Subject: Robot vacuum cleaner for our own-label range

Hello,

We supply floor-care machines to a large appliance company that sells them under its own name and reopens our price every year. It wants a simple robot vacuum cleaner that turns away when it meets something and needs no map of the home. We expect 60,000 a year. It is a low-priced product, so cost decides wherever function allows.

It works indoors on hard floors and short carpet, among dust, crumbs and long hair. It must fit under furniture 100 mm off the floor, pass a 400 mm gap between chair legs and weigh no more than 3 kg. It should clean along walls, travel at 0.25 m/s or more and cross sills of 8 mm. It must not fall down stairs. It should run for 1.2 hours on a charge, drawing 28 W on average, and hold 0.4 litre or 150 g of dirt.

It has to use our present charging dock. The dock gives 19 V through two sprung contacts, 102 mm apart, 50 mm behind the robot's nose and 14 mm above the floor. It sends a 38 kHz infrared beam to guide the robot home.

Owners must be able to empty it and clear out hair without tools. A 5 kg cat will sit in the middle of the lid, and its weight must not rest on the battery. IEC 60335-2-2 applies.

The maker is a small-appliance firm that moulds its own plastics and buys in motors and electronics. Its moulds may have slides, but no unscrewing or collapsing cores. Assembly is by hand with electric screwdrivers.

Regards,
Purchasing, floor care

The designer's answer:

Axes: x is across, y runs from the body's centre to the tail, and z is up from the floor.

**1. What the brief asks of the machine**

The 100 mm and 400 mm limits lead to a round body, 330 mm across. Its top is at 85.5 mm, with one small dome up to 90 mm. I take 2.4 kg, or 23.5 N, as the working mass. Three load cases govern: an 8 mm sill, a stair edge at full speed, and the cat's 49 N on the lid.

**2. Where the axle goes**

An axle through the centre would turn the body in its own circle, but the centre of mass would lie only an estimated 14 mm ahead of it. The tail would tip easily, or need a support under a bin that has to slide out. I put the axle 38 mm behind the centre and one caster at the nose. The battery lies ahead of the axle, over the brush roller, to balance the bin and blower. The price is a nose that swings on a radius of 165 + 38 = 203 mm.

**3. Keeping the suction edge on the floor and still crossing a sill**

A fixed head high enough for the sill would leave more than 8 mm of air under its edge. A fixed head at 2 mm would strike the sill. So the head floats. It trails from two trunnions, rests by its own weight with its sole at 2 mm, and tilts up by 8.5 degrees. Its lowest rigid edge is then the inlet lip, at 9.4 mm; the belly is at 10 mm. The caster's bowl hangs lower, at 6 mm, so it has to slide up over a sill. By itself it would leave its wheel, 24.5 mm across, a step of 6 mm, which takes a push of √(12.25² − 6.25²) / 6.25 = 1.7 times the wheel's load. So a hollow keel ahead of the wheel slopes down to 2 mm, the level of the head's sole. The nose lifts about the drive axle, so as the keel's end rises by 6 mm, the wheel, 13 mm behind it, rises by only 5.5 mm. The step left is 2.5 mm, and the push √(12.25² − 9.75²) / 9.75 = 0.76 times the load. A soft TPE sleeve joins the moving duct to the fixed one.

The roller is 33 mm across and turns at about 820 rpm. Its 8 W motor drives it through 34/12 × 36/13 × 26/13 = 15.7:1. The rated 0.07 N m at 86 rad/s takes 6 W. Soft blades and bristles alternate, for hard floor and carpet.

Two side brushes of 63 mm radius reach 10 mm beyond the body's widest point, and sweep dirt from the wall toward the 148 mm window.

**4. Wheels that hold the floor**

Each wheel sits on an arm that swings about its motor's axis, so the motor's leads hardly move. It can drop 15 mm. A spring presses it down with about 4 N, and a microswitch reports a lifted robot.

- Ratio: 34/12 × (36/13)³ = 60:1. At 85 rpm, the 66 mm tyre travels at 0.29 m/s.
- Torque: 3 W at 8.9 rad/s would be 0.34 N m. After losses I count on 0.22 N m, with 0.5 N m at peak.
- Sill: with an estimated 7.5 N on each tyre, an 8 mm step needs 7.5 × √(33² − 25²) = 160 N mm, or 0.16 N m.
- Teeth: at peak, the last mesh carries 0.5 / 0.0126 = 40 N. On a 4.5 mm face of module 0.7, with a form factor of 0.35, that is about 36 MPa in acetal.

Acetal and nylon gears alternate, because unlike plastics wear each other less. They run in a closed case of glass-filled nylon, which keeps hair out. The steel axle turns in a sintered bronze bush.

**5. The blower rides in the bin**

A blower in the chassis would need a second air seal each time the bin goes home, and the wheel housings already fill the space beside the bay. In the bin's tail it sits straight behind the filter, and only the mouth has to seal against the body. This costs two sliding contacts. A film flap keeps dirt in when the bin comes out.

The dirt room is about 124 × 69 × 62 mm, or 0.53 litre before small losses.

**6. Seeing walls, stairs and the dock**

The bumper moves 4 mm and swings slightly about its nose. A flag on each side cuts a light barrier after 1.2 mm, which tells left from right. Two ultrasonic transducers in the bumper look ahead. Nothing looks sideways, so the robot has to follow a wall by light touches.

Four infrared sensors look down. The front pair sees 33 mm ahead of the caster's contact, once the caster trails. Stopping from 0.29 m/s in that distance takes 0.29² / (2 × 0.033) = 1.3 m/s², or about 3 N at the tyres, before any reaction time. Just after reversing, the pair sees only 6 mm ahead, so the controller must start slowly.

Two charging pads, each 42 × 34 mm, forgive a crooked approach. Two infrared receivers in the bumper steer toward the beam, and a third under the dome sees it from any side.

**7. Power, and a cat on top**

Four 18650 cells hold 14.8 V × 2.5 Ah = 37 Wh, which lasts 1.3 hours at 28 W. The pack has its own protection, fuse and thermistor, and a rocker switch cuts the plus line from it to the drives.

The cells end at 74 mm. The tray's side walls rise to 79.8 mm, just under the shell's ceiling at 80 mm. A load on the lid therefore passes round the cells into the chassis; from above, only a foam pad touches them. Squeezed from 8 to 6 mm, it passes on a share that has to be worked out.

**8. How it is made at 60,000 a year**

- Large parts: moulded ABS, with PC-ABS for the top shell. Walls are mostly 2 to 2.5 mm, with draft. Slides form side openings such as the bin's mouth.
- Gears: moulded with their teeth, so nothing is cut.
- Tyres, roller blades and side brush hubs: moulded over their cores or tufts.
- Windows, button and dome: polycarbonate.
- Axles and caster stem: cold-headed steel.
- Keepers, pads and contacts: stamped.
- Springs: coiled from stainless steel wire.
- Foam seals and film flap: die-cut.
- Roller core and wiper strip: sawn from extruded stock.
- Bought: motors, cells, filter, switches, sensors, bushes, pins and screws.

**9. Leads**

Leads plug in along the main board's edges. The number of ways tells supplies and loads, sensors and the roller motor apart. There is slack at the arms, the head and the top shell. The ribbon to the control board is folded, so that the shell can be lifted before it is unplugged.

**10. Assembly**

1. Build the gear arms, caster, roller, head, bin and top shell as separate units.
2. Fit the pads, rocker, caster, floor sensors and side brush motors to the chassis.
3. Lower the head into its seats and screw on the keepers.
4. Lay in the wheel arms and screw down their hoods.
5. Fit the bumper, its springs, the light barriers, the drop switches and the wheel springs.
6. Add the main board, tray and battery. Plug in the leads and slide in the bin.
7. Plug in the shell's ribbon and blower lead, close the shell with eight screws from below, and clip on the faceplate.
8. Fit the roller, guard and side brushes by hand.

The owner reverses step 8 to clear out hair, and takes out the bin with one key. Screws in the caster's bowl would call for a tool, so two ABS hooks hold it, 6 mm wide, about 1.75 mm thick and 16.5 mm long. To let go, each bends by 0.6 mm, which takes about 2.4 N. With barbs at 45 degrees and some friction, the two let go at about 9 N. The wheel sits 11 mm behind them and tips the bowl about its front rim, 27 mm ahead of them, so a pull of 9 × 27 / 38, or about 6 N, on the wheel brings off the bowl, wheel and pin. The battery is reached by removing the eight shell screws.

**11. Check against the brief**

- Height under 100 mm: met, 90 mm.
- 400 mm gap: met, 350 mm over the side brushes.
- Mass up to 3 kg: met, at an estimated 2.4 kg.
- Speed of 0.25 m/s: met, 0.29 m/s.
- 1.2 hours at 28 W: met with a new pack, 1.3 hours; missed once it has lost a tenth of its capacity, so cells of higher capacity are needed.
- 0.4 litre, 150 g: the room is met, about 0.5 litre. How far it fills before the flap or the filter chokes is to be tested. Spread evenly, 0.4 litre lies 47 mm deep, above the mouth's upper edge, which is 32 mm over the bin's floor; unless air packs it rearward, the mouth must go higher.
- 8 mm sill: clearance met by the lifted head, 9.4 mm, but missed by the caster's keel, 2 mm, which must slide up the edge. Climbing is to be tested; from rest, the tyre needs a grip of 21.5 / 25 = 0.86 on the edge. Whether the tyres can push the nose up the keel's slope, and whether the keel drags on carpet or the bowl is pulled off there, has to be tried as well. Failing that, larger tyres, a flatter keel or stiffer hooks are needed.
- Pickup on hard floor and carpet, cleaning along walls, stairs, homing, and the cat's load: to be tested.
- Dock contacts: met in position and height, at 101.6, 49.7 and 13.9 mm. The 19 V exceeds the full pack's 16.8 V, as the planned MAX1873T charger needs, but its circuit isn't drawn yet.
- Emptying and hair removal without tools: met for the bin, roller, side brushes and caster, but not for the roller's bearing, which a screw inside the core holds; it must pull off by hand. Missed for the drive wheels, which come out only with the shell and hoods off. The gear cases, now 8 mm from the tyres, must stand further out, so that a finger can reach the drive axles from below; wider wheel wells may weaken the floor.
- Mould limits: no thread is moulded, but how slides can free the roller jacket's twisted dovetail slots must be worked out.
- Hand assembly with screwdrivers: missed in part. The bumper's two mouldings are glued, at some cost in time: a weld would need an ultrasonic machine, and the seam is only 3 mm wide and has no room for screws. Glue also holds the roller's caps, impeller, pads and bumper sensors, among others. The bushes, gear pins, pinions and caster stem need a small press; I ask the buyer whether the maker may add one, and glue.
- IEC 60335-2-2: to be tested.
- Price: not costed; this must be done before release.

**Trade-offs and open points**

- A spot turn needs 406 mm for the body, and the soft side brushes sweep 440 mm, so in the narrowest gap the robot has to back out.
- No sensor looks down behind the axle. It may reverse only over ground that it has just crossed. The controller has to enforce this, or the tail needs sensors.
- Above an estimated 5.5 N of pull at a wheel, the arm leaves its stop and the body rises. The rated torque can give 0.22 / 0.033 = 6.7 N, so it must be capped at 0.18 N m.

In the model that follows, I have yet to draw the access to the drive axles and the roller's bearing, and the charger's circuit. This holds up its release, and so does the buyer's answer on the press and the glue.

design.py (build123d, millimetres) builds the pieces and their assembly, and ends with product, the parts list, where each made piece names the folder of its shop programs. Its other words: bodies: what moves as one, the first standing still; joins: how the copies of a body hold; joints: a tree, each at 0 in the pose drawn; stops: copies that meet at the end of a range; couples: gears, screws, belts and cables; followers: pushed along until they touch; rolls: how it runs on the floor; springs: their two ends; cables: drawn only; order: each copy with the way it comes from, and how far; show: about six seconds of the product at work; along: threaded on before the wire is fixed; slings: cloth or cord fast to two bodies; bends: pressed aside as the other moves; limbs: a latch, tab or flap that bends as part of its piece; yearly: how many are made in a year; spec: the ratings, loads, sizes and flows of such a product; drives: what moves each axis; tools: tool points with their payload. Part 1 of 5:

FILE: design.py
"""Round robot vacuum cleaner: two sprung drive wheels, a caster, a spiral roller, two side brushes, and a bin that carries the blower."""

from functools import cache
from math import acos, asin, atan2, cos, degrees, dist, pi, radians, sin, sqrt, tan

from build123d import *


# The nose points to -y, the robot's left is +x. Places that come in pairs are given for the left side.
SIDES = (1, -1)
DRAFT = 0.6
SHUT_OFF = 3  # the lean of edges along which the mould's halves shut on each other
WALL = 2.0
CORNER_R, THIN_CORNER_R, CHASSIS_CORNER_R = 1, 0.8, 1.2  # inside corners between walls: half the wall
PILOT, CLEAR, BOSS = 2.1, 2.9, 6.0  # for ST2.6 tapping screws
SMALL_PILOT, SMALL_CLEAR, SMALL_BOSS = 1.85, 2.4, 5.0  # for ST2.2 tapping screws

# Body
BODY_R = 165
CHASSIS_WALL = 2.5
BELLY_Z, PLATFORM_Z, FLOOR_Z, RIM_Z = 10, 14, 19, 34  # underside of the rear, the nose platform and the front; top of the rim
BELLY_TOP, FLOOR_TOP = BELLY_Z + CHASSIS_WALL, FLOOR_Z + CHASSIS_WALL
BLEND_R, BAND_R, BAND_Z, CHASSIS_R, RIM_FOOT = 138, 157.5, 16, 162.4, 22.5
DOOR_CORNER, DOOR_FLARE = 5.2, 20  # where the rim ends, along the flare of the bin's doorway; the heading of the small facet on that corner
NOSE_R, NOSE_Y = 160.5, 4  # the front of the body stands back by the bumper's travel
STEP_X, STEP_Y, STEP_RUN = 139.5, -24, 6
SPLIT_Y, SPLIT_ANGLE = -8, 17.5  # where the rear half begins at the sides
PLATFORM_X, PLATFORM_Y, PLATFORM_R = 82, -95, 144
PANEL_Y = -109.5
SHELL_SCREWS = [(103.5, -94.5, FLOOR_Z), (138.5, -23, FLOOR_Z), (115, 69, BELLY_Z), (96.5, 96, BELLY_Z + 4)]
SHELL_SEAT, SHELL_FOOT = 2.4, 4.6  # screw seat and foot of the shell's column, over the underside
SKIRT_Z, RIB_Z, CEILING_Z, DECK_Z, TOP_Z = 21, 77, 80, 82.5, 85.5
LIP_R, FACE_R, RIB_PITCH = 160.3, 146, 26
SKIRT_BEVEL = 20  # degrees by which the outer half of the skirt's ends is turned back
GATE_ROOM = 0.6  # is left beside the vestige of a gate
SPRUE_POCKET = (12, 0.8)  # across and deep: in the faceplate's underside, it clears the vestige of the shell's sprue
CLIP_ANGLES, CLIP_W, CLIP_Z = (0, 48, 132, 180, 240, 300), 10, 74.5
WIRE_X, WIRE_Y, WIRE_GROOVE = 39, (-64, 96), (3.4, 1.6)  # the blower's wires lie in a groove of the deck, under the faceplate
MOP_SLOT = (72.8, 78, 18, 41)
FLOOR_RIB_Z = 30
FLOOR_RIBS = [((69, 104), (130, 104)), ((69, 121), (112, 121)), ((84, 104), (84, 142)), ((106, 57), (106, 125)), ((106, 79), (142, 79)),
              ((124, 54), (156, 54)), ((124, -3), (163, -3)), ((124, -33), (159, -33)), ((94, -103), (118, -103))]
ROCKER_AT, ROCKER_HOLE, ROCKER_TILT = (-91.7, 83.8), (19.6, 13.2), 9
ROCKER_WELL, ROCKER_Z = (23.4, 16.8), BELLY_Z + 5.5  # sunk so far that no sill reaches the paddle
PAD_AT, PAD_L, PAD_W, PAD_END, PAD_CUT, PAD_T = (50.8, -115.3), 42, 34, 18.5, 15.5, 0.4
PAD_R, PAD_TAB, PAD_TAB_H, RELIEF = 1, 6, 7, 0.8

# Cliff sensors: x, y, heading from the lens to the far end, height of the face, length and width of the window
FRONT_CLIFF = (66, -134.4, 26, 19, 30, 7.4)
SIDE_CLIFF = (150.3, 18, 90, 16, 25.5, 7.4)
LENS_U, EMITTER_U, CLIFF_SOCKET_U, CLIFF_SCREW_U = -9, -2.5, 9.5, 19
CLIFF_SEAT, CLIFF_BOARD_Z, CLIFF_BOARD_W = 2.7, 9.2, 7
SLEEVE_D, PANE_T, WINDOW_TOP, EMITTER_TILT = 5.2, 1.2, CLIFF_SEAT + 1.1, 14  # the two axes cross at the floor

# Bumper
BUMPER_END_Y, STRIP_END_Y, STRIP_R, FLANGE_R = -10.6, -12.7, 153.5, 157
BUMPER_TRAVEL, BUMPER_SWING, POST_SLOT_W = 4, 0.8, 9.4  # straight back; degrees to either side at half travel; the side posts' slots
STRIP_Z, STRIP_TOP = 15.7, 18.7
NOSE_TAB_W, NOSE_TAB_Y, NOSE_RECESS_W = 10.6, -150.3, 20
STRIP_LUG = [(141, -70), (128.7, -61.5), (136.3, -42.8), (150, -44.3)]
SIDE_POST, NOSE_POST, POST_W, POST_TOP = (138, -56), (0, -157), 6, 27.6
BUMPER_SPRING_Z, BUMPER_SPRING_L, BUMPER_SPRING_D = 24.4, 15, 5.5
KEEPER_W, KEEPER_L, KEEPER_END, KEEPER_R, KEEPER_T = 11, 22, 4.5, 3, 0.8
FLAG_X, FLAG_Y, BARRIER_Z, BARRIER_TRIP = 90, -117, 44, 1.2  # a flag on each side cuts a light barrier after this travel, and runs on freely
BARRIER_BEAM, BARRIER_SLOT = 6.3, (5, 2.5, 8.3)  # from its holes: the beam; width, floor and mouth of the slot
SONAR_X, SONAR_Z, SONAR_Y, SONAR_D, SONAR_L = 28, 58, -160.5, 10, 7
EYE_X, EYE_Y, EYE_BODY, EYE_SQUINT = 7, -156, (5, 6.9, 2.8), 0.3  # two infrared receivers steer it to the dock; each looks out to its own side
EYE_PITCH, EYE_REACH, EYE_NOTCH = 2.54, 5.5, (6.3, 2)  # their leads, bent back so far from the lens; width and depth of the notch that lets them out
EYE_PINS = (-EYE_PITCH, EYE_PITCH, 0)  # TSOP38238: supply (pin 3), signal (pin 1) and return (pin 2), seen on the lens with the leads up
# Omron D2F-FL microswitch: it trips when its lever is 6.8 +/- 1.5 from its holes
SWITCH_PEGS, SWITCH_T, LEVER_PIVOT, LEVER_SWING = 6.5, 5.8, (-5.6, -5), 15  # hole pitch, thickness; degrees
LEVER_U, LEVER_FLAT, LEVER_HOME = 5.5, 5.7, 5.3  # where the lever is pressed; how far it is from the holes when it lies level, and when it is pressed home

# Caster
CASTER_Y, TURRET_R, CASTER_WELL_R = -119, 24.8, 25.9
CASTER_D, CASTER_W, TRAIL = 24.5, 14.6, 13.3
CASTER_HOOK, CASTER_LEDGE = (14.5, 2, 6), 9.6  # outer face, middle and width of the hooks that hold the bowl; the height at which they catch it
DOME_ROWS = [(6, 12.7, 4.7), (8, 18.4, 2.6), (12, 22.6, 0.9), (19, 24.7, 0)]  # height, radius, shift to the rear
TURRET_Z, WELL_Z, STEM_BOSS_Z, STEM_D, STEM_FOOT = 26, 29, 38, 5, 22
CASTER_PIN_D, CASTER_PIN_L = 3, 20

# Drive wheels
WHEEL_X, AXLE_Y, WHEEL_R, TYRE_W, LUG_W, LUG_H, LUGS = 91, 38, 33, 13.2, 5.1, 1.6, 18
HUB_R, HUB_W = 28, 12
WHEEL_WELL, ARM_WINDOW = (80.3, 99.5, 1.5, 74.5), (105, 120.2, 20.8, 54.5)
PIVOT_Y, PIVOT_Z, DROP = -17, 35, 15.9  # the arm swings about its motor's axis
ARM_X = 105.5
CASE_FLOOR, CASE_RIM, CASE_TOP, CASE_WALL = 2, 12.4, 14.2, 1.7  # across the gear case from the motor's face
LEVELS, FACE_W, THRUST_D, THRUST_T = (2.4, 7.4), 4.5, 4.4, 0.25  # the two planes of the gears, their width and their thrust collars
PIN_D, PIN_L, PIN_Z, PIN_GRIP, PIN_PLAY = 2, 13.8, 0.6, 0.02, 0.12  # DIN 5402 needle rollers, pressed home in blind seats; their tips slip into the cover
DOWEL_D, LEAD_IN, STUB_BEVEL = 2.4, 0.4, 0.3
DOWEL_PLAY, DOWEL_SLOT = 0.14, 0.5  # the dowel by the axle places the cover; the far one only clocks it, in a slot that is so much longer than wide
COLLAR_D, TRUNNION_D, SADDLE_PLAY = 28.4, 8, 0.3
LUG_REACH, LUG_B, LUG_T, ANCHOR_Y, WHEEL_SPRING_D = 37.5, 6, 4, 46, 6.5
HOOD_X, HOOD_Y, ROOF_Z, ARCH_R = (78, 101, 125), (-36, -0.8, 58.3, 76.8), 62, 38.8
HOOD_SCREWS, EAR_T = [((113, -41), (113, -35)), ((130, 44), (124, 44)), ((72.8, 60), (79, 60))], 2.4  # screw, and where its ear meets the wall
EAR_W, GUSSET_T, GUSSET_H = 8.8, 1.4, 10  # a gusset on each side of each ear carries the wheel's load
LUG_STOP_Y = PIVOT_Y + (ROOF_Z - PIVOT_Z) * tan(radians(DROP)) + LUG_B / 2 / cos(radians(DROP))
DROP_SWITCH = (ARM_X + LUG_T / 2 + LEVER_U, LUG_STOP_Y + (SWITCH_T - 1) * tan(radians(DROP)) + LEVER_HOME + 0.03)  # a dropped wheel presses it home
AXLE_D, AXLE_HEX, GEAR_SOCKET, AXLE_STUB, WHEEL_HEX, WHEEL_HEX_X = 4.96, 6, 3.7, 3.9, 4.2, (86.5, 97)
HUB_FLOAT, WASHER_T = 0.1, 0.5  # the wheel's nut and washer seat on the axle's steel shoulder, and leave the hub this play
BUSH_D, BUSH_L, BUSH_SEAT, BUSH_LIP = 8, 8, -5.9, 0.8  # ISO 2795 bush 5 x 8 x 8, pressed down on a lip
MOTOR_D, MOTOR_L, MOTOR_EDGE, MOTOR_PILOT, MOTOR_HOLES, MOTOR_SHAFT = 24.4, 30.8, 1, 6.4, 17, 2  # size 370 can motor
SHAFT_FLAT = 0.3  # on the shafts of the can motors and the blower

# Gears: module, teeth, profile shift
PINION, FIRST_WHEEL = (0.5, 12, 0.3), (0.5, 34, -0.3)
FIRST_PINION, SECOND_WHEEL = (0.6, 13, 0.3), (0.6, 36, -0.3)
LATE_PINION, LATE_WHEEL, ROLLER_WHEEL = (0.7, 13, 0.3), (0.7, 36, -0.3), (0.7, 26, -0.3)
BACKLASH = 0.16  # of the module, in each mesh
WEB_T = 2  # of the wheels

# Roller head: it trails from two trunnions, lies on the floor by its own weight, and rides up over sills
ROLLER_Y, ROLLER_Z, ROLLER_R = -52, 16.5, 16.5
HEAD_X, HEAD_Y, GUARD_X = 89.3, (-89.8, -12.3), 69.4
HINGE_X, HINGE_Y, HINGE_Z, HINGE_D, HINGE_L, HINGE_ARM = 65, -97, 24.5, 5, 9.6, 3
HEAD_SINK, HEAD_LIFT, REST_Y = 1, 8.5, -42  # degrees down and up; the lugs by which it hangs
LEDGE_Y = (-29.2, -19, -16.8)  # the floor's edge behind its gear case, its guard and the guard's grip
WINDOW = (-84, 64.3, -64.5, -42.5)
SOLE_Z, INLET_Z, GUARD_TOP = 2, 4.5, 11  # the sole behind the window, the lip in front of it
SOLE = [(HEAD_Y[0], 9), (-72, 9), (WINDOW[3], SOLE_Z), (-30, SOLE_Z)]
GUARD_REAR_Y, SQUEEGEE_Y, SQUEEGEE_T, SQUEEGEE_TOP = -21, -32.9, 3, 5.4
GRIP = (-46, 40, -29, -19.7)
CATCHES, CATCH_END, GUARD_SLOTS, SLOT_END = [(-58.5, 19), (51, 16)], -14.3, (-76.5, 56.3), -81.6  # middle and width of the two press tabs; the two front slots
CATCH_Y, CATCH_W, CATCH_BARB, TONGUE = -17.3, 12, 0.9, (3, 3.6, 1.8)  # the catches' face; reach, stem and thickness of the front tongues
CATCH_NECK, HEAD_SKIRT = 1, 2.2  # the neck on which a catch bends; the chamber's skirt, on which the guard's stops bear
ROLLER_FLOAT = 0.8  # end play at the roller's bearing
CHAMBER_R, DUCT_X, LID_Z = 17.2, (-46, 40), 35.8
OUTLET_Y, OUTLET_Z = (-31, -29.8, -28.2), (15.6, 32.5)  # the boot's front end: its groove, and the head's rear face
COLLAR_Y, MOUTH_X, MOUTH_Z = (-15.6, -13.9, -12.7, -11.1), (-41, 35), (30, 44)  # its rear end: the collar's front, groove and back
BOOT_WALL, BOOT_BULGE, BOOT_RIM, COLLAR_W = (1.1, 1.8), (5, 4.4), (3, 4), 7  # across and upright; its flanges in the head and at the bin
BOOT_SKIN, BOOT_GRIP, BOOT_LEAD = 0.6, 0.2, (0.6, 0.3)  # the wall of its fold; the squeeze on each face of a flange, and the lead-in at the rim
LID_SCREWS, GEARBOX_SCREWS, GEARBOX_SEAT = [(47, -36.5), (-53, -36.5)], [(62, -73), (62, -35.3)], 37
GEARBOX_X, ROLLER_MOTOR_UP, SPIGOT_D = 69.8, 35.5, 10.8
CORE_D, CORE_WALL, CORE_X, CAP_T, CAP_D, PEG_W = 16, 1.5, (-82.8, 64.7), 1.4, 20.4, 5.6
ROW_L, TWIST, ROWS, BLADE_SPREAD = 146, -60, 4, 13
JACKET_R, DOVETAIL = 10, [(8.8, 2), (9.9, 1.45)]  # the soft jacket that carries the blades; radius and half width at the floor and mouth of its slots
ROLLER_TILT = 9  # degrees that it swings down to come off its peg
GUARD_SWING, PIEZO_AT = 15, (33, -38)  # degrees that the guard swings down about its tongues; the dirt sensor on the duct's lid
BATTERY, BATTERY_AT, TRAY_Z, TRAY_WALL = (74, 67, 20), (-11, -45.3), 52, 1.6  # four 18650 cells side by side, in a tray that bridges the head
PACK_EDGE = 1  # where the pack's shrink sleeve turns round the ends of the cells

# Side brushes
BRUSH_AT, BRUSH_R, BRUSH_HUB_D, BRUSH_FACE_D, BRUSH_ARM = (112, -72), 63, 27, 23.5, 22.4
BRUSH_Z, BRUSH_SHOULDER, BRUSH_TOP, TUFT_W, TUFT_T, TUFT_ROOT = 8.6, 12.6, 17, 3.6, 1.3, 6
TUFT_Z, TUFT_SLOPE, TUFT_BEND = 5.2, 25, 35  # height at the arm's end; degrees; the radius to which the floor bends the bristles
BRUSH_SHAFT, BRUSH_EARS, BRUSH_EAR_ANGLE, BRUSH_EAR_Z = 5, 21.5, -80, 29
BRUSH_BARB, BRUSH_BARB_Z = 0.55, (11.4, 13.6)  # on the two prongs of the gear motor's square shaft

# Bin and blower
BIN_X, BIN_WIDE, BIN_Y, BIN_GAP, FAN_Y = 64, 67, (-7, 73.3, 80.2, 95), 0.8, 96.5
BIN_TAIL = [(BIN_WIDE, 122), (68.8, 141), (80, 160)]
BIN_RAMP, BIN_RAISE, BIN_BEVEL = (55.8, 62.7, 83.4), 1.5, 2
RAIL_X, RAIL_Z, BIN_TOP, SEAL_Y, SEAT_Y = 72, 71.8, 74, -7.7, 96.2  # the rails bear on the bay's walls from the doorway on
MESH_Y, MESH_T, FILTER_Y, FILTER_T, FILTER_HALF, FILTER_RIM, FILTER_SEAL_T = 64, 2, 81.5, 8, 64.6, 5.5, 5
LID_SEAL_W, LID_SEAL_T, LID_SQUEEZE, LID_LIP = 3.3, 3, 1, (1.4, 3.5)  # the foam round the lid's lip; that lip's thickness and depth
LID_HINGE, KNUCKLE_X, LID_PIN, COVER_Y = (99.5, 72.4), (35.5, 38.5), (2.8, 4), 97.8  # the fan cover keeps the lid's two pins in their seats
LID_CATCH_Y, LID_CATCH_Z, LID_CATCH_W, LID_BARB = (-9.5, -8.3), (60.5, 63, 66.8), (14, 8), 0.7  # tab; its tip and window; width of tab and nub
LID_OPEN, LID_CATCH_BEND = 94, 6  # degrees
FILTER_KEY, MESH_PEG = (45, 4), (58.5, 52, 3.6, 3)  # a rib on one side and its height; place and size of the pegs that tie the mesh to the filter
GRILLE_Y, GRILLE_L, GRILLE_W, GRILLE_SLOT, GRILLE_SCREW = 105.7, 87, 10.5, (58, 1.8, 4.4), 37
FAN_Z, IMPELLER_R, IMPELLER_T, INLET_D, SCROLL_R, SCROLL_SHIFT, SCROLL_H = 44, 22.5, 1.5, 24, 28, 2.4, 12.5
SCROLL_EARS, FAN_POSTS, FAN_POST_H, FAN_SHAFT = [(-27, 17), (-27, -17), (32, 18)], 17, 13, 3
FAN_SCREWS, FAN_BOSS_Z = [(52, 103), (44, 132)], 24
VENT_X, VENT_L, VENT_Z, VENT_PITCH, VENTS = 38, 36, 34, 5, 6
LATCH_Y, LATCH_KEY, LATCH_HOOK, LATCH_TRAVEL, LATCH_SEAT = 152, (30, 11), (16, 137, 142), 3.6, 50
CONTACT_X, CONTACT_Y, CONTACT_W, CONTACT_L, CONTACT_R, CONTACT_T, CONTACT_TAB = 13, 120, 10, 16, 0.5, 0.3, (4, 6)
LEAF_Y, LEAF_Z, LEAF_W, LEAF_T = 96, 78.5, 5, 0.3
LEAF_PEG, LEAF_SCREW, LEAF_HOLE = 4, 9, 2.2  # along the leaf from its root

# Boards
BOARD_T, BOARD_HOLE = 1.6, 2.7
PH, XH = (2, 4.5, 8), (2.5, 5.75, 9.8)  # JST series: pitch, depth, height with the plug
MAIN_AT, MAIN_SIZE, MAIN_CORNER = (0, -111, 45.5), (150, 60), 18
MAIN_SCREWS = [(48, -87), (-48, -87), (58, -123), (-58, -123)]  # the first two hold the battery tray as well
POWER_SOCKETS = {"J1": (3, -20, -86, 0), "J2": (2, -35, -86, 0)}  # reference: pins, x, y, turn; those of the right side are turned, not mirrored
SOCKETS = {
    "J3": (2, 0, -136, 0), "J4": (6, 63, -86, 0), "J5": (6, -63, -86, 180),
    "J6": (5, 27, -86, 0), "J7": (2, WIRE_X, -86, 0), "J8": (2, 70, -106, 90), "J9": (2, -70, -106, 90), "J10": (3, 70, -98, 90), "J11": (3, -70, -98, 90),
    "J12": (4, 38, -136, 180), "J13": (4, -38, -136, 0), "J14": (4, 49, -136, 180), "J15": (4, -49, -136, 0), "J16": (3, 70, -116, 90), "J17": (3, -70, -116, 270),
    "J18": (3, 25, -136, 0), "J19": (3, -25, -136, 180), "J20": (3, 12, -86, 0), "J21": (6, -3, -86, 0), "J22": (3, 11, -136, 0), "J23": (3, -11, -136, 0)}
EMPTY_WAYS = {"J6": 3, "J10": 1, "J11": 1, "J18": 1, "J19": 1, "J20": 1}  # the first ways of these plugs carry no wire; they key them against the two-way plugs
SOCKET_WAYS = sorted({pins for pins, *_ in SOCKETS.values()})
CONTROL_AT, CONTROL_SIZE, CONTROL_SCREWS, CONTROL_SOCKET = (0, -112, 68.4), (50, 60), [(19, -88), (-19, -88), (19, -136), (-19, -136)], (-3, -114)
BUTTON_Y, BUTTON_D, BUTTON_FLANGE, BUTTON_TRAVEL, BUTTON_PLAY, KEY_H = -99, 24, 1.4, 0.3, 0.4, 5
DOME_Y, DOME_D, DOME_TOP, PIPE_R, PIPE_FOOT = -129, 18, 90, 2.3, 5.2
LANE_X, FORK_Y = 74, 8  # wires run to the rear between the bin's bay and the wheel hoods


# ---------------------------------------------------------------- sketches and features

def polar(r, angle, about=(0, 0)):
    return about[0] + r * cos(radians(angle)), about[1] + r * sin(radians(angle))


def heading(a, b):
    return degrees(atan2(b[1] - a[1], b[0] - a[0]))


def paired(points):
    return [(s * p[0], *p[1:]) for p in points for s in SIDES]


def symmetric(points):
    return [*points, *((-x, y) for x, y in reversed(points))]


def outline(points, r=0):
    """A closed sketch; a point given as [x, y] is the middle of an arc between its neighbours."""
    steps = [(points[k - 1], p, points[(k + 1) % len(points)]) for k, p in enumerate(points)]
    edges = [Edge.make_three_point_arc(before, tuple(p), after) if isinstance(p, list) else Edge.make_line(p, after)
             for before, p, after in steps if not isinstance(after, list)]
    with BuildSketch() as sketch:
        add(Face(Wire(edges)))
        if r:
            fillet(sketch.vertices(), r)
    return sketch.sketch


def span(x0, x1, y0, y1, r=0):
    return outline([(x0, y0), (x1, y0), (x1, y1), (x0, y1)], r)


def patch(at, length, width, r=0, turn=0):
    return Pos(*at) * Rot(Z=turn) * span(-length / 2, length / 2, -width / 2, width / 2, r)


def slot(a, b, width):
    with BuildSketch() as sketch:
        with Locations(((a[0] + b[0]) / 2, (a[1] + b[1]) / 2)):
            SlotCenterToCenter(dist(a, b), width, rotation=heading(a, b))
    return sketch.sketch


def disc(at, d):
    with BuildSketch() as sketch:
        with Locations(at):
            Circle(d / 2)
    return sketch.sketch


def hexagon(flats):
    return outline([polar(flats / sqrt(3), a) for a in range(0, 360, 60)])


def prism(sketch, z0, z1, lean=DRAFT):
    """The sketch at z0, extruded to z1. It narrows on the way by lean degrees a side, and widens if that is negative."""
    with BuildPart() as body:
        extrude(Pos(Z=z0) * sketch, z1 - z0, dir=(0, 0, 1))
        if lean:
            draft([f for f in body.faces() if abs(f.normal_at().Z) < 0.01], Plane((0, 0, z0), z_dir=(0, 0, z1 - z0)), lean)
    return body.part


def post(at, d, z0, z1, lean=DRAFT):
    """A round boss or hole, d across at z0."""
    base, length = Plane((*at, z0), x_dir=(1, 0, 0), z_dir=(0, 0, z1 - z0)), abs(z1 - z0)
    return Solid.make_cone(d / 2, d / 2 - length * tan(radians(lean)), length, base) if lean else Solid.make_cylinder(d / 2, length, base)


def pin(at, d, z0, z1):
    return post(at, d, z0, z1, 0)


def flatted(d, z0, z1):
    """A shaft or bore on the z axis, with a flat toward -y."""
    return pin((0, 0), d, z0, z1) - block(-d, d, -d, SHAFT_FLAT - d / 2, z0, z1)


def pilot(at, z0, z1, d=PILOT, lean=0):
    """A cored hole for a tapping screw, with its mouth at z0."""
    return post(at, d, z0, z1, lean)


def lead_in(at, d, z, way):
    """The chamfer at the mouth of a hole that starts at z, and runs up if way is 1 or down if it is -1."""
    return post(at, d + 2 * LEAD_IN, z, z + way * (LEAD_IN + 0.1), 45)


def block(x0, x1, y0, y1, z0, z1):
    return Solid.make_box(abs(x1 - x0), abs(y1 - y0), abs(z1 - z0), Plane((min(x0, x1), min(y0, y1), min(z0, z1))))


def rib(a, b, thick, top, foot):
    """A wall from a to b, thick at its top and thicker at its foot."""
    return prism(patch(((a[0] + b[0]) / 2, (a[1] + b[1]) / 2), dist(a, b), thick, turn=heading(a, b)), top, foot, -DRAFT)


def spun(points):
    """A section (r, z) revolved about z."""
    with BuildPart() as body:
        revolve(Plane.XZ * outline(points), Axis.Z)
    return Rot(Z=97) * body.part


def across(points, x0, x1):
    """A section (y, z) extruded along x."""
    return Plane.YZ * prism(outline(points), x0, x1, 0)


def rod(y, z, d, x0, x1):
    return Plane.YZ * pin((y, z), d, x0, x1)


def forward(solid):
    """Stands a feature that is drawn in (x, z) along y: its own z becomes -y."""
    return Plane.XZ * solid


def saddle(y, z, d, x0, x1):
    """A seat for a pin that lies along x, open to the top."""
    return across([(y - d / 2, z), [y, z - d / 2], (y + d / 2, z), (y + d / 2 + 0.1, z + d), (y - d / 2 - 0.1, z + d)], x0, x1)


def both(solids):
    return [*solids, *(s.mirror(Plane.YZ) for s in solids)]


def inside_corners(part, least=0):
    """The edges, least long or more, in which two faces of the part meet in a sharp inside corner."""
    normals = {}
    for face in part.faces():
        for edge in face.edges():
            normals.setdefault(edge, []).append(face.normal_at(edge @ 0.5))
    return ShapeList(edge for edge, pair in normals.items()
                     if edge.length >= least and pair[0].get_angle(pair[-1]) > 50 and part.is_inside(edge @ 0.5 + (pair[0] - pair[-1]) * 0.02))


def level(edges, *heights):
    """Those of the edges that lie at one of these heights."""
    return ShapeList(edge for z in heights for edge in edges.filter_by_position(Axis.Z, z - 0.01, z + 0.01))


def cove(wall, z, r):
    """The section of a fillet under a ledge at the height z. It stands out from a drafted wall by r, toward minus if that is negative."""
    back, low, side = wall - r / 2, z - abs(r), r / abs(r)
    return [(back, z), (wall + r, z), list(polar(abs(r), 90 + 45 * side, (wall + r, low))), (wall - r / 50, low), (back, low)]


def pocket(room, floor, r):
    """A room that is to be cut out, with its edges rounded at the height floor."""
    with BuildPart() as cutter:
        add(room)
        fillet(level(cutter.edges(), floor), r)
    return cutter.part


def snap_hook(width, height, thick, barb, taper=DRAFT):
    """An upright arm on z = 0, its face on y = 0. The barb points to +y, catches square at height, and has a lead-in of 20 degrees."""
    lean, nose = height * tan(radians(DRAFT + 0.1)), height + 0.5 + barb / tan(radians(20))
    with BuildPart() as hook:
        add(across([(-thick - lean, -0.5), (-lean, -0.5), (0, height), (barb, height), (barb, height + 0.5), (0, nose), (lean - thick, nose)], -width, width))
        add(prism(patch((0, 0), width, 12), -0.5, nose + 1, taper), mode=Mode.INTERSECT)
    return hook.part


def along(s, x, y, z, turn=0):
    """Places a piece with its own z pointing outward on side s."""
    return Plane((s * x, y, z), x_dir=(0, *polar(1, turn)), z_dir=(s, 0, 0)).location


def rearward(x, y, z):
    """Places a piece with its own z pointing to the tail, and its own y down."""
    return Plane((x, y, z), x_dir=(1, 0, 0), z_dir=(0, 1, 0)).location


def hanging(x, y, z, turn=0):
    return Pos(x, y, z) * Rot(Z=turn) * Rot(X=180)


def mirrored(part):
    with BuildPart() as other:
        add(part)
        mirror(about=Plane.XZ, mode=Mode.REPLACE)
    return other.part


# ---------------------------------------------------------------- chassis

def dish(t, edge, top):
    """The underside of the rear as a solid of revolution, t inside its skin; edge is the rim's outline above the band."""
    radius = ((BAND_R - BLEND_R) ** 2 + (BAND_Z - BELLY_Z) ** 2) / 2 / (BAND_Z - BELLY_Z)
    centre, sweep = (BLEND_R, BELLY_Z + radius), degrees(asin((BAND_R - BLEND_R) / radius))
    rim = [(r - t * a, z + t * b) for r, z, a, b in edge]
    return spun([(0, BELLY_Z + t), (BLEND_R, BELLY_Z + t), list(polar(radius - t, sweep / 2 - 90, centre)), polar(radius - t, sweep - 90, centre),
                 *rim, (rim[-1][0] + (top - rim[-1][1]) * tan(radians(DRAFT)), top), (0, top)])


def rear_plan(shift):
    """All that lies behind the slanted split between the front and the rear half."""
    return outline(symmetric([(STEP_X, SPLIT_Y + shift), polar(50, SPLIT_ANGLE, (STEP_X, SPLIT_Y + shift)), (190, 190)]))


def belly_step(t):
    """The slope from the front floor down to the belly, scalloped round the two outer screws."""
    with BuildPart() as step:
        for z, x, y in ((BELLY_Z + t, STEP_X - 3 - 0.75 * t, STEP_Y + STEP_RUN + 0.55 * t), (FLOOR_Z + t, STEP_X - 0.75 * t, STEP_Y + 0.55 * t)):
            with BuildSketch(Plane.XY.offset(z)):
                add(span(-x, x, y, SPLIT_Y + 1 + t))
        loft(ruled=True)
        add([post((x, y), 8 + 1.2 * t, FLOOR_Z + t + 0.1, BELLY_Z - 1, -32) for x, y, _ in paired(SHELL_SCREWS[1:2])], mode=Mode.SUBTRACT)
    return step.part


def platform(t):
    """The lower part of the nose, which carries the charging pads and the caster."""
    with BuildPart() as nose:
        add(prism(span(t - PLATFORM_X, PLATFORM_X - t, -170, PLATFORM_Y - t, 9 - t), FLOOR_Z + t, PLATFORM_Z + t, 2))
        add(post((0, 0), 2 * PLATFORM_R - 0.8 * t, PLATFORM_Z + t, FLOOR_Z + t, -45), mode=Mode.INTERSECT)
        corner = Pos(70, PLATFORM_Y - 4.9 - 0.1 * t, PLATFORM_Z + t) * Rot(Z=-22) * Rot(X=14) * block(-16, 20, 0, 15, -6, 0)
        add(both([corner]), mode=Mode.SUBTRACT)
    return nose.part


@cache
def hull(t, top=RIM_Z):
    """The chassis' outside as one solid, t inside its skin."""
    with BuildPart() as front:
        add(post((0, NOSE_Y), 2 * (NOSE_R - t - 0.15), FLOOR_Z + t, top, -DRAFT))
        add(prism(rear_plan(t + 0.6), 0, top + 1, 0), mode=Mode.SUBTRACT)
    with BuildPart() as body:
        add(dish(t, [(CHASSIS_R - 0.15, RIM_FOOT, 1, 0.33)], top))
        add(prism(rear_plan(t), RIM_Z, 0) if top == RIM_Z else prism(rear_plan(t), 0, top, 0), mode=Mode.INTERSECT)
        add([front.part, belly_step(t), platform(t)])
        reach = HEAD_X + 0.5 + t
        add([prism(span(-reach, reach, STEP_Y - 10, HEAD_Y[1] + 0.1 + t), FLOOR_Z + t, 0, -DRAFT),
             post((0, CASTER_Y), 2 * (CASTER_WELL_R + t), PLATFORM_Z - 1, WELL_Z + t),
             prism(patch((0, PLATFORM_Y), 25.4 + 2 * t, 8 + 2 * t), FLOOR_Z + t, 0, -DRAFT),
             prism(span(-NOSE_RECESS_W / 2 - t, NOSE_RECESS_W / 2 + t, -160, NOSE_TAB_Y + BUMPER_TRAVEL + 0.2 + t), FLOOR_Z + t, 0, -DRAFT)], mode=Mode.SUBTRACT)
    return body.part


def bin_corners(grow, y1):
    """The bin's outline at the belly, grown by so much; without y1 it runs on through the tail."""
    right = [(BIN_X + grow, BIN_Y[0] - grow), (BIN_X + grow, BIN_Y[1] - 0.2 * grow), (BIN_WIDE + grow, BIN_Y[2] - 0.2 * grow)]
    return symmetric(right + ([(BIN_WIDE + grow, y1 + grow)] if y1 else tail_plan(grow)))


def bin_plan(grow, y1=None):
    return outline(bin_corners(grow, y1))


def tail_plan(grow):
    return [*((x + grow, y - 0.3 * grow) for x, y in BIN_TAIL), (BIN_TAIL[-1][0] + grow, 180)]


def hood_plan(t):
    (x0, x1, x2), (y0, y1, y2, y3) = HOOD_X, HOOD_Y
    return outline([(x0 + t, y1 + t), (x1 + t, y1 + t), (x1 + t, y0 + t), (x2 - t, y0 + t), (x2 - t, y2 - t), (x1 + 0.8 - t, y2 - t), (x1 + 0.8 - t, y3 - t),
                    (x0 + t, y3 - t)])


def saddles():
    """The two seats of the gear arm's trunnions, half in the chassis and half in the hood."""
    return [rod(PIVOT_Y, PIVOT_Z, COLLAR_D + SADDLE_PLAY, HOOD_X[1] - 1, ARM_X), rod(PIVOT_Y, PIVOT_Z, TRUNNION_D + SADDLE_PLAY, HOOD_X[2] - 3, HOOD_X[2] + 1)]


def bay():
    return prism(bin_plan(BIN_GAP), BELLY_Z - 0.1, RAIL_Z + 1, -DRAFT)


def cliff_place(cliff, s):
    x, y, turn, z = cliff[:4]
    return Pos(s * x, y, z) * Rot(Z=turn if s > 0 else 180 - turn)


CLIFFS = [(cliff, cliff_place(cliff, s)) for cliff in (FRONT_CLIFF, SIDE_CLIFF) for s in SIDES]
BRUSH_SCREWS = [polar(k * BRUSH_EARS, BRUSH_EAR_ANGLE, BRUSH_AT) for k in (1, -1)]
BARRIER = (FLAG_X, FLAG_Y + BARRIER_TRIP + BARRIER_BEAM)
HINGE_TOP, HINGE_SCREW = HINGE_Z + HINGE_D / 2 + 0.2, (HINGE_X, HINGE_Y + 3 + KEEPER_END - KEEPER_L)  # a keeper closes each pair of seats
TROUGH_END = SIDE_POST[1] + POST_W / 2 + BUMPER_SPRING_L


def switch_pegs(at, z):
    """The switch drops on them, and a finger of the shell keeps it there."""
    return [pin((at[0] + k * SWITCH_PEGS / 2, at[1]), 1.9, z - 0.5, z + 3) for k in (1, -1)]


def pad_plan(grow):
    x, y = PAD_L / 2 + grow, PAD_W / 2 + grow
    return outline([(-x, -y), (x - PAD_CUT, -y), (x, -PAD_END / 2 - grow), (x, PAD_END / 2 + grow), (x - PAD_CUT, y), (-x, y)], PAD_R)


def post_slot(grow):
    (x, y), half = SIDE_POST, POST_W / 2 + grow
    return span(x - POST_SLOT_W / 2 - grow, x + POST_SLOT_W / 2 + grow, y - half, y + half + BUMPER_TRAVEL)


def wheel_housing(floor, y0, y1):
    """The left wheel's housing from y0 to y1, on a piece of floor at this height. Its corners and roots are rounded, except along the wheel's well."""
    well = prism(span(*WHEEL_WELL), 0, BELLY_TOP, 0)
    with BuildPart() as housing:
        add(prism(hood_plan(0), PIVOT_Z, floor, -DRAFT))
        add(prism(hood_plan(WALL), PIVOT_Z, floor), mode=Mode.SUBTRACT)
        add(prism(hood_plan(-WALL), floor - 1, floor, 0))
        fillet(inside_corners(housing.part).filter_by(lambda edge: well.distance_to(edge @ 0.5) > 0.5), CHASSIS_CORNER_R)
        add(block(0, BODY_R, y0, y1, 0, PIVOT_Z), mode=Mode.INTERSECT)
    return housing.part


def chassis_side():
    """What stands on the floor on the left side: wheel housing, bosses, spring trough, the light barrier's pedestal, the seats of the head's trunnion."""
    foot, (px, py), (sx, sy) = BELLY_Z + 0.5, SIDE_POST, BARRIER
    with BuildPart() as side:
        add(prism(span(MOP_SLOT[0] - 1.6, HOOD_X[0] + 1, MOP_SLOT[2] - 1.6, MOP_SLOT[3] + 1.6), BELLY_Z + 10, foot, -DRAFT))
        add([feature for at, wall in HOOD_SCREWS for feature in (post(at, BOSS, PIVOT_Z, foot, -DRAFT), rib(at, wall, 1.3, PIVOT_Z, foot))])
        add([rib(a, b, 1.4, FLOOR_RIB_Z, foot) for a, b in FLOOR_RIBS])
        add(prism(hood_plan(WALL / 2), PIVOT_Z, foot), mode=Mode.SUBTRACT)
        add([wheel_housing(FLOOR_TOP, -BODY_R, STEP_Y + 1), wheel_housing(BELLY_TOP, STEP_Y + 1, BODY_R)])
        add(saddles(), mode=Mode.SUBTRACT)
        add([post(at, BOSS, BRUSH_EAR_Z, foot, -DRAFT) for at in BRUSH_SCREWS])
        add([feature for x, y, z in SHELL_SCREWS
             for feature in (post((x, y), 9.5, z + SHELL_FOOT, foot, -DRAFT), post((x, y), 5.4, z + SHELL_FOOT, z + SHELL_FOOT + 1.4, 8))])
        add([prism(span(px - 5, px + 5, py, TROUGH_END + 1.6), POST_TOP - 0.2, foot, -DRAFT), prism(post_slot(1.6), POST_TOP - 0.2, foot, -DRAFT)])
        add([rib((sx - 6, sy), (sx + 6, sy), 2.6, BARRIER_Z, foot), rib((sx, sy), (sx, sy + 8), 1.3, BARRIER_Z - 3, foot), *switch_pegs(BARRIER, BARRIER_Z)])
        add([post(HINGE_SCREW, BOSS, HINGE_TOP, foot, -DRAFT),
             *(rib((x, HINGE_Y - 5), (x, HINGE_Y + 5), 2.6, HINGE_TOP, foot) for x in (HINGE_X - HINGE_ARM / 2 - 1.7, HINGE_X + HINGE_ARM / 2 + 1.7))])
        add([saddle(HINGE_Y, HINGE_Z, HINGE_D + 0.25, HINGE_X - 6, HINGE_X + 6), pilot(HINGE_SCREW, HINGE_TOP, HINGE_TOP - 8.5)], mode=Mode.SUBTRACT)
        for cliff, place in CLIFFS[::2]:
            add([place * prism(patch((0, 0), cliff[4] + 3, cliff[5] + 3), CLIFF_SEAT, -6, -DRAFT),
                 place * post((CLIFF_SCREW_U, 0), SMALL_BOSS, CLIFF_BOARD_Z, -5, -DRAFT)])
        add([post(MAIN_SCREWS[2], BOSS + 0.6, MAIN_AT[2], foot, -DRAFT), rib((58, BIN_Y[0] - 2), (58, BIN_Y[0] - 0.3), 2, 30, foot)])
    return side.part


def chassis_undersides():
    """The hollows that are sunk in from below."""
    return [*both([*(post((x, y), 5.5, z + SHELL_SEAT, z - 5, -1) for x, y, z in SHELL_SCREWS),
                   prism(span(*MOP_SLOT), BELLY_Z - 1, BELLY_Z + 8), post(MAIN_SCREWS[2], 4, PLATFORM_Z - 1, MAIN_AT[2] - 11)]),
            prism(patch(ROCKER_AT, *ROCKER_WELL), BELLY_Z - 0.1, ROCKER_Z)]


def board_tab(at, grow):
    """A tongue of the floor that reaches into the head's opening, and carries a boss of the main board."""
    return span(at[0] - 4.5 - grow, at[0] + 4.5 + grow, HEAD_Y[0] - 5, at[1] + 4.5 + grow)


def head_opening():
    catches = [x for x, _ in CATCHES]
    with BuildSketch() as opening:
        add([span(x0 - 0.4, x1 + 0.4, HEAD_Y[0] - 0.7, y) for (x0, x1), y in zip(((-HEAD_X, HEAD_X), (-HEAD_X, GUARD_X), catches), LEDGE_Y)])
        add([span(x - w / 2 - 0.7, x + w / 2 + 0.7, LEDGE_Y[0], HEAD_Y[1] + 0.1) for x, w in CATCHES])
        add([board_tab(at, 0) for at in MAIN_SCREWS[:2]], mode=Mode.SUBTRACT)
    return opening.sketch


def collar():
    """A forked wall behind the head. The boot's flange drops into its groove, the battery tray closes it, and the bin's gasket bears on its back."""
    (x0, x1), (y0, y1, y2, y3), (side, under), rim = MOUTH_X, COLLAR_Y, BOOT_WALL, BOOT_RIM[1]
    with BuildPart() as wall:
        add(prism(span(x0 - COLLAR_W, x1 + COLLAR_W, y0 - 0.3, y3 + 0.3), FLOOR_TOP - 0.5, TRAY_Z))
        add([prism(span(x0 - side, x1 + side, y0 - 2, y1 + 0.5), MOUTH_Z[0] - under, TRAY_Z + 1, -DRAFT), prism(span(x0, x1, y1, y3 + 2), MOUTH_Z[0], TRAY_Z + 1, -DRAFT),
             prism(span(x0 - rim, x1 + rim, y1 + 0.04, y2 - 0.04), FLOOR_TOP, TRAY_Z + 1, -DRAFT)], mode=Mode.SUBTRACT)
    return wall.part


def fork():
    """Holds the rocker's wires. It stands between the bin's bay and the right wheel's housing, and is rounded into both."""
    foot, top, bay_x, hood_x = BELLY_Z + 0.5, 60, -BIN_X - BIN_GAP - 2.5, -HOOD_X[0]
    with BuildPart() as web:
        add([rib((bay_x + 1, FORK_Y), (hood_x - 0.5, FORK_Y), 1.3, top, foot), prism(span(bay_x, bay_x + 1.8, FORK_Y - 3, FORK_Y + 3), foot, top),
             prism(span(hood_x - 1, hood_x, FORK_Y - 3, FORK_Y + 3), top, foot, -DRAFT).moved(Pos(X=(PIVOT_Z - top) * tan(radians(DRAFT))))])
        fillet(inside_corners(web.part), CHASSIS_CORNER_R)
        add([prism(span(-BODY_R, hood_x + 0.25, 0, 2 * FORK_Y), PIVOT_Z, top + 1, -DRAFT), prism(patch((-LANE_X, FORK_Y), 4.2, 6), 53.4, top + 1, -DRAFT)], mode=Mode.SUBTRACT)
    return web.part


def chassis_tub():
    """The skin and the walls of the bin's bay, with their inside corners rounded."""
    with BuildPart() as walls:
        # they are open where the duct comes in
        add(prism(bin_plan(BIN_GAP + 2.5), BELLY_Z + 0.5, RAIL_Z))
        add([bay(), prism(span(MOUTH_X[0] - 10, MOUTH_X[1] + 10, -14, 0), FLOOR_TOP, RAIL_Z + 1, -DRAFT)], mode=Mode.SUBTRACT)
        # at the doorway they slope down, to lead the bin's rails on
        add(across([(BIN_TAIL[1][1] - 8, RAIL_Z), (BODY_R, RAIL_Z - 8), (BODY_R, RAIL_Z + 1), (BIN_TAIL[1][1] - 8, RAIL_Z + 1)], -90, 90), mode=Mode.SUBTRACT)
        add(hull(CHASSIS_WALL / 2, RAIL_Z + 2), mode=Mode.INTERSECT)
        add(spun([(CHASSIS_R - 2, RIM_Z), (BODY_R, RIM_Z), (BODY_R, TOP_Z), (CHASSIS_R - 2.6, TOP_Z)]), mode=Mode.SUBTRACT)
    with BuildPart() as tub:
        add(hull(0))
        add(hull(CHASSIS_WALL, RIM_Z + 1), mode=Mode.SUBTRACT)
        add([bay(), prism(head_opening(), FLOOR_Z - 0.1, FLOOR_TOP + 0.1, 0)], mode=Mode.SUBTRACT)
        add(walls.part)
        corners = inside_corners(tub.part, 6)
        round_caster = level(corners, PLATFORM_Z + CHASSIS_WALL).filter_by(GeomType.CIRCLE).filter_by(lambda edge: edge.radius < 2 * CASTER_WELL_R)
        upright = corners.filter_by(lambda edge: edge.bounding_box().size.Z > RIM_Z)
        fillet(level(corners, BELLY_TOP, FLOOR_TOP, WELL_Z) + round_caster + upright, CHASSIS_CORNER_R)
        # under the ledge behind the head, between the gaps for the guard's catches
        ends = [-HEAD_X - 1, *(x + k * (w / 2 + 0.7) for x, w in CATCHES for k in (-1, 1)), HEAD_X + 1]
        add([across(cove(HEAD_Y[1] + 0.1, FLOOR_Z, -CHASSIS_CORNER_R), x0, x1) for x0, x1 in zip(ends[::2], ends[1::2])])
    return tub.part


NOSE_SLOT_END = NOSE_POST[1] + POST_W / 2 + BUMPER_TRAVEL + 0.3


def rim_gaps():
    """Where the rim is open: the slot of the bumper's nose post, the notch for its keeper, and the corners of the bin's doorway. Their sides lean as shut-offs."""
    (xa, ya), (xb, yb) = tail_plan(BIN_GAP)[1:3]
    corner = polar(DOOR_CORNER, heading((xa, ya), (xb, yb)), (xa, ya))
    return [prism(span(-POST_W / 2 - 0.3, POST_W / 2 + 0.3, -162, NOSE_SLOT_END), FLOOR_Z - 0.1, RIM_Z, -SHUT_OFF),
            prism(span(-6.5, 6.5, -163, NOSE_SLOT_END - 1), POST_TOP - 0.2, RIM_Z + 1, -SHUT_OFF),
            prism(outline(symmetric([polar(-5, DOOR_FLARE, corner), polar(60, DOOR_FLARE, corner)])), RIM_FOOT, RIM_Z, -SHUT_OFF)]

@cache
def make_chassis():
    foot, (px, py) = BELLY_Z + 0.5, SIDE_POST
    with BuildPart() as inside:
        # wheel housings and bosses, the fork, the caster's ribbed bearing, and the guide of the bumper's nose post
        add([*both([chassis_side()]), fork()])
        add([feature for x, y in MAIN_SCREWS[:2]
             for feature in (post((x, y), BOSS, MAIN_AT[2], FLOOR_Z, -DRAFT), rib((x, y), (x, y - 18), 1.5, MAIN_AT[2] - 8, foot))])
        add(prism(patch((ROCKER_AT[0], ROCKER_AT[1] + 1.1), ROCKER_WELL[0] + 4.4, ROCKER_WELL[1] + 2.2), ROCKER_Z + CHASSIS_WALL, foot, -DRAFT))
        add([post((0, CASTER_Y), 9.6, STEM_BOSS_Z, WELL_Z, -DRAFT),
             *(rib(polar(4, a, (0, CASTER_Y)), polar(22, a, (0, CASTER_Y)), 1.3, WELL_Z + 5.5, WELL_Z) for a in range(45, 360, 90))])
        add(prism(span(-5.6, 5.6, -160, NOSE_SLOT_END + 1.6), POST_TOP - 0.2, foot, -DRAFT))
        add(hull(CHASSIS_WALL / 2, RAIL_Z + 2), mode=Mode.INTERSECT)
    with BuildPart() as chassis:
        add(chassis_tub())
        add([inside.part, collar()])
        # the shallow panel between the platform and the roller head, and the seats of the charging pads
        panel = prism(span(PLATFORM_X - 10, HEAD_X, PANEL_Y, HEAD_Y[0]), FLOOR_Z - 1, FLOOR_Z + 0.5, 0)
        panel -= prism(span(-PLATFORM_X - 0.2, PLATFORM_X + 0.2, -170, PLATFORM_Y + 0.2, 9.2), 0, RIM_Z, 0)
        pad = Pos(*PAD_AT, PLATFORM_Z)
        add(both([panel, pad * prism(pad_plan(0.15), -1, PAD_T - 0.1, 0),
                  *(pad * prism(patch((k * (PAD_L - PAD_T) / 2, 0), 1.4, PAD_TAB + 0.6), -1, CHASSIS_WALL + 1, 0) for k in (1, -1))]), mode=Mode.SUBTRACT)
        # openings: wheels, gear arms, cliff windows, brush shafts, bumper posts, rocker
        add(both([prism(span(*WHEEL_WELL, 3), BELLY_Z - 1, BELLY_Z + 3, 0), prism(span(*ARM_WINDOW), BELLY_Z - 1, BELLY_Z + 3, 0),
                  pin(BRUSH_AT, 10.3, FLOOR_Z - 1, FLOOR_TOP + 1),
                  prism(span(px - POST_W / 2 - 0.3, px + POST_W / 2 + 0.3, py, TROUGH_END), FLOOR_TOP, POST_TOP, -DRAFT),
                  prism(post_slot(0), FLOOR_TOP, POST_TOP, -DRAFT), prism(post_slot(0), FLOOR_Z - 1, FLOOR_TOP, 0),
                  *(place * prism(patch((0, 0), cliff[4] + 0.2, cliff[5] + 0.2), CLIFF_SEAT + 0.1, -6, -DRAFT) for cliff, place in CLIFFS[::2])]), mode=Mode.SUBTRACT)
        add(both([place * prism(patch((0, 0), cliff[4] + 2.3, cliff[5] + 2.3), CLIFF_SEAT, RIM_Z + 1 - cliff[3], -DRAFT)
                  for cliff, place in CLIFFS[::2]]), mode=Mode.SUBTRACT)
        add([prism(patch(ROCKER_AT, *ROCKER_HOLE), ROCKER_Z - 1, ROCKER_Z + 3, 0), *rim_gaps(),
             post((0, CASTER_Y), STEM_D + 0.15, WELL_Z - 1, STEM_BOSS_Z + 1, -0.5)], mode=Mode.SUBTRACT)
        # screw holes
        add(chassis_undersides(), mode=Mode.SUBTRACT)
        add(both([*(pin((x, y), CLEAR, z, z + 7) for x, y, z in SHELL_SCREWS),
                  *(pilot(at, PIVOT_Z, PIVOT_Z - depth) for (at, _), depth in zip(HOOD_SCREWS, (13.5, 22.5, 22.5))),
                  *(pilot(at, BRUSH_EAR_Z, FLOOR_TOP - 0.5) for at in BRUSH_SCREWS), pilot(MAIN_SCREWS[2], MAIN_AT[2], MAIN_AT[2] - 9),
                  *(place * pilot((CLIFF_SCREW_U, 0), CLIFF_BOARD_Z, 2.2, SMALL_PILOT) for _, place in CLIFFS[::2])]), mode=Mode.SUBTRACT)
        add([feature for at in MAIN_SCREWS[:2] for feature in (pilot(at, MAIN_AT[2], FLOOR_Z + 15), post(at, 3, FLOOR_Z, FLOOR_Z + 13))], mode=Mode.SUBTRACT)
    return chassis.part


# ---------------------------------------------------------------- top shell

def skirt_line(t, sweep):
    """The rear skirt's section, t under its outer skin; it turns through sweep into the deck."""
    r, centre = 8.5 - t, (BODY_R - 9.05, 73)
    return [(BODY_R - t, SKIRT_Z), polar(r, 0, centre), list(polar(r, sweep / 2, centre)), polar(r, sweep, centre)]


def skirt_middle():
    return spun([(0, SKIRT_Z), *skirt_line(1.2, 75), (150, CEILING_Z + 0.6), (0, CEILING_Z + 0.6)])


def shell_columns():
    return [(x, y, z + SHELL_FOOT) for x, y, z in paired(SHELL_SCREWS)]


def doorway():
    """It flares to the rear, as the bin's tail does."""
    inner, outer = (BIN_TAIL[1][0] + 1.5, BIN_TAIL[1][1]), tail_plan(1.5)[2]
    return prism(outline(symmetric([inner, polar(80, heading(inner, outer), inner)])), RIB_Z, SKIRT_Z, -DRAFT)


def clip_place(angle):
    return Rot(Z=angle - 90) * Pos(0, FACE_R - 0.1, DECK_Z) * Rot(Y=180)


def wire_groove(grow):
    (y0, y1), half = WIRE_Y, WIRE_GROOVE[0] / 2 + grow
    x0, x1, end = WIRE_X - half, WIRE_X + half, -CONTACT_X - half
    return outline([(x0, y0 - grow), (x1, y0 - grow), (x1, y1 + half), (end, y1 + half), (end, y1 - half), (x0 - 4, y1 - half), (x0, y1 - half - 4)])


def wire_holes():
    """The blower's plug passes through the first; its wires dip through the others on to the leaves."""
    return [patch((WIRE_X, WIRE_Y[0] + 2), 7, 12), *(span(x - 1, x + 10, LEAF_Y, WIRE_Y[1] + WIRE_GROOVE[0] / 2) for x in (CONTACT_X, -CONTACT_X))]


@cache
def make_top_shell():
    wall_at, wall_r, catch_y = (0, 2.6), 158.4, LATCH_HOOK[2]
    peg, screw = (CONTACT_X, LEAF_Y + LEAF_PEG), (CONTACT_X, LEAF_Y + LEAF_SCREW)
    with BuildPart() as skirt:
        add(spun([*skirt_line(0, 66), (BODY_R - 14, CEILING_Z + 0.8), *skirt_line(CHASSIS_WALL - 0.1, 75)[::-1]]))
        add(prism(rear_plan(0.3), DECK_Z, 0), mode=Mode.INTERSECT)
        # the parting climbs across each end of the skirt, from its outer corner; outside it the end is drafted the other way
        corner = Pos(BODY_R, SPLIT_Y + 1 + (BODY_R - STEP_X) * tan(radians(SPLIT_ANGLE))) * Rot(Z=SPLIT_ANGLE + SKIRT_BEVEL)
        add(both([corner * prism(span(-10, 5, -10, 0), SKIRT_Z, DECK_Z, -DRAFT)]), mode=Mode.SUBTRACT)
    with BuildPart() as front_wall:
        add(post(wall_at, 2 * wall_r, CEILING_Z + 0.5, RIM_Z + 0.3))
        add([pocket(post(wall_at, 2 * wall_r - 5.4, CEILING_Z, RIM_Z, -DRAFT), CEILING_Z, CHASSIS_CORNER_R), prism(span(-170, 170, 2, 170), CEILING_Z + 1, 0, -DRAFT),
             *(prism(patch((x, -150), width, 30), SONAR_Z + 8, RIM_Z, -DRAFT) for x, width in ((SONAR_X, 18), (-SONAR_X, 18), (0, 2 * EYE_X + 12))),
             *(prism(patch((x, -125), 9, 30), BARRIER_Z + 8, RIM_Z, -DRAFT) for x in (FLAG_X, -FLAG_X))], mode=Mode.SUBTRACT)
    with BuildPart() as grid:
        lines = [k * RIB_PITCH for k in range(-5, 6)]
        add([rib((c, -160), (c, 160), 1.2, RIB_Z, CEILING_Z + 0.5) for c in lines] + [rib((-160, c + 4), (160, c + 4), 1.2, RIB_Z, CEILING_Z + 0.5) for c in lines])
        add(post((0, 0), 2 * FACE_R - 8, CEILING_Z + 1, 0), mode=Mode.INTERSECT)
        add([prism(sketch, CEILING_Z + 1, RIB_Z - 1, -DRAFT) for sketch in (
            span(-25, 25, -160, -75), patch(BATTERY_AT, BATTERY[0] + 5, BATTERY[1] + 5), span(-25, 25, LEAF_Y - 6, 160),
            patch((WIRE_X, WIRE_Y[0] - 10), 7, 8))], mode=Mode.SUBTRACT)
    with BuildPart() as shell:
        add(spun([(0, CEILING_Z), (LIP_R, CEILING_Z), (LIP_R, CEILING_Z + 1), [LIP_R - 2.5, DECK_Z - 0.5], (LIP_R - 7, DECK_Z), (0, DECK_Z)]))
        add([skirt.part, front_wall.part, grid.part, *both([rib((wall_r - 1.6, 1.6), (BODY_R - 2.2, 1.6), 1.3, RIM_Z + 0.3, CEILING_Z + 0.5) & skirt_middle()])])
        # screw columns, the control board's bosses, guards behind the faceplate's clips, the bin's catch and the seats of the contact leaves
        add([post((x, y), 8.6, z, CEILING_Z + 0.5, -DRAFT) for x, y, z in shell_columns()])
        add([post(at, BOSS, CONTROL_AT[2] + BOARD_T, CEILING_Z + 0.5, -DRAFT) for at in CONTROL_SCREWS])
        add([Rot(Z=a) * rib((FACE_R + 1, -7), (FACE_R + 1, 7), 1.6, CLIP_Z + 0.1, CEILING_Z + 0.5) for a in CLIP_ANGLES])
        add([rib((-14, catch_y + 1), (14, catch_y + 1), 1.8, RIB_Z, CEILING_Z + 0.5),
             *both([prism(slot(peg, screw, 4.6), LEAF_Z, CEILING_Z + 0.5, 0), pin(peg, LEAF_HOLE - 0.1, LEAF_Z, LEAF_Z - 1)])])
        # fingers that keep the light barriers and the microswitches on their pegs, and feet that pass a load on the lid to the bay's front wall
        add(both([rib((x, y - 2), (x, y + 4), 1.4, z + SWITCH_T + 0.3, CEILING_Z + 0.5) for (x, y), z in ((BARRIER, BARRIER_Z), (DROP_SWITCH, ROOF_Z))]))
        add(both([rib((53, BIN_Y[0] - 2.2), (BIN_X + 2, BIN_Y[0] - 2.2), 1.6, RAIL_Z + 0.2, CEILING_Z + 0.5)]))
        # the groove for the blower's wires
        add(prism(wire_groove(1.6), CEILING_Z + 0.5, DECK_Z - WIRE_GROOVE[1] - WALL, 0))
        add([prism(wire_groove(0), DECK_Z - WIRE_GROOVE[1], TOP_Z, 0), *(prism(hole, LEAF_Z, TOP_Z, -DRAFT) for hole in wire_holes())], mode=Mode.SUBTRACT)
        # the doorway of the bin, the notch for its release key, and the holes for button, dome and faceplate clips
        add([doorway(), prism(span(-LATCH_KEY[0] / 2 - 1, LATCH_KEY[0] / 2 + 1, catch_y + 2.4, 175, 2), TOP_Z, RIB_Z - 1, -DRAFT),
             pin((0, BUTTON_Y), BUTTON_D + 0.5, CEILING_Z - 1, TOP_Z), pin((0, DOME_Y), DOME_D + 0.3, CEILING_Z - 1, TOP_Z),
             *(Rot(Z=a) * block(FACE_R - 2.9, FACE_R + 0.15, -CLIP_W / 2 - 0.5, CLIP_W / 2 + 0.5, CEILING_Z - 0.1, TOP_Z) for a in CLIP_ANGLES)], mode=Mode.SUBTRACT)
        add([feature for x, y, z in shell_columns()
             for feature in (post((x, y), 5.2, z + 13, TOP_Z, -DRAFT), post((x, y), 5.7, z, z + 1.7, 8), pilot((x, y), z, z + 11))], mode=Mode.SUBTRACT)
        add([*(pilot(at, CONTROL_AT[2] + BOARD_T, CEILING_Z) for at in CONTROL_SCREWS), *both([pilot(screw, LEAF_Z, DECK_Z, 1.65)])], mode=Mode.SUBTRACT)
    return shell.part


@cache
def make_faceplate():
    with BuildPart() as plate:
        add(pin((0, 0), 2 * FACE_R, DECK_Z, TOP_Z))
        chamfer(plate.edges().sort_by(Axis.Z)[-1], 0.8)
        add([clip_place(a) * snap_hook(CLIP_W, DECK_Z - CLIP_Z, 1.1, 0.9, SHUT_OFF) for a in CLIP_ANGLES])
        add([pin((0, BUTTON_Y), BUTTON_D + 0.8, DECK_Z, TOP_Z), pin((0, DOME_Y), DOME_D + 0.5, DECK_Z, TOP_Z),
             post((0, 0), SPRUE_POCKET[0], DECK_Z, DECK_Z + SPRUE_POCKET[1], 60),
             *(post((s * CONTACT_X, LEAF_Y + LEAF_SCREW), 3, DECK_Z, DECK_Z + 1.3, 10) for s in SIDES)], mode=Mode.SUBTRACT)
    return plate.part


BUTTON_Z = CEILING_Z - BUTTON_PLAY


@cache
def make_button():
    """Translucent start button. It rests on the key; its origin lies on its flange, which has some play under the shell's ceiling."""
    r, top, reach = BUTTON_D / 2, TOP_Z + 0.4 - BUTTON_Z, CONTROL_AT[2] + BOARD_T + KEY_H - BUTTON_Z
    with BuildPart() as button:
        add(spun([(0, top), (r - 0.9, top), (r - 0.1, top - 0.8), (r, 0), (r + 1.5, 0), (r + 1.5, -BUTTON_FLANGE), (r - 1.5, -BUTTON_FLANGE), (r - 1.6, top - 1.6),
                  (1.35, top - 1.6), (1.25, reach), (0, reach)]))
        fillet(level(button.edges(), top - 1.6).filter_by(GeomType.CIRCLE), THIN_CORNER_R)
    return button.part
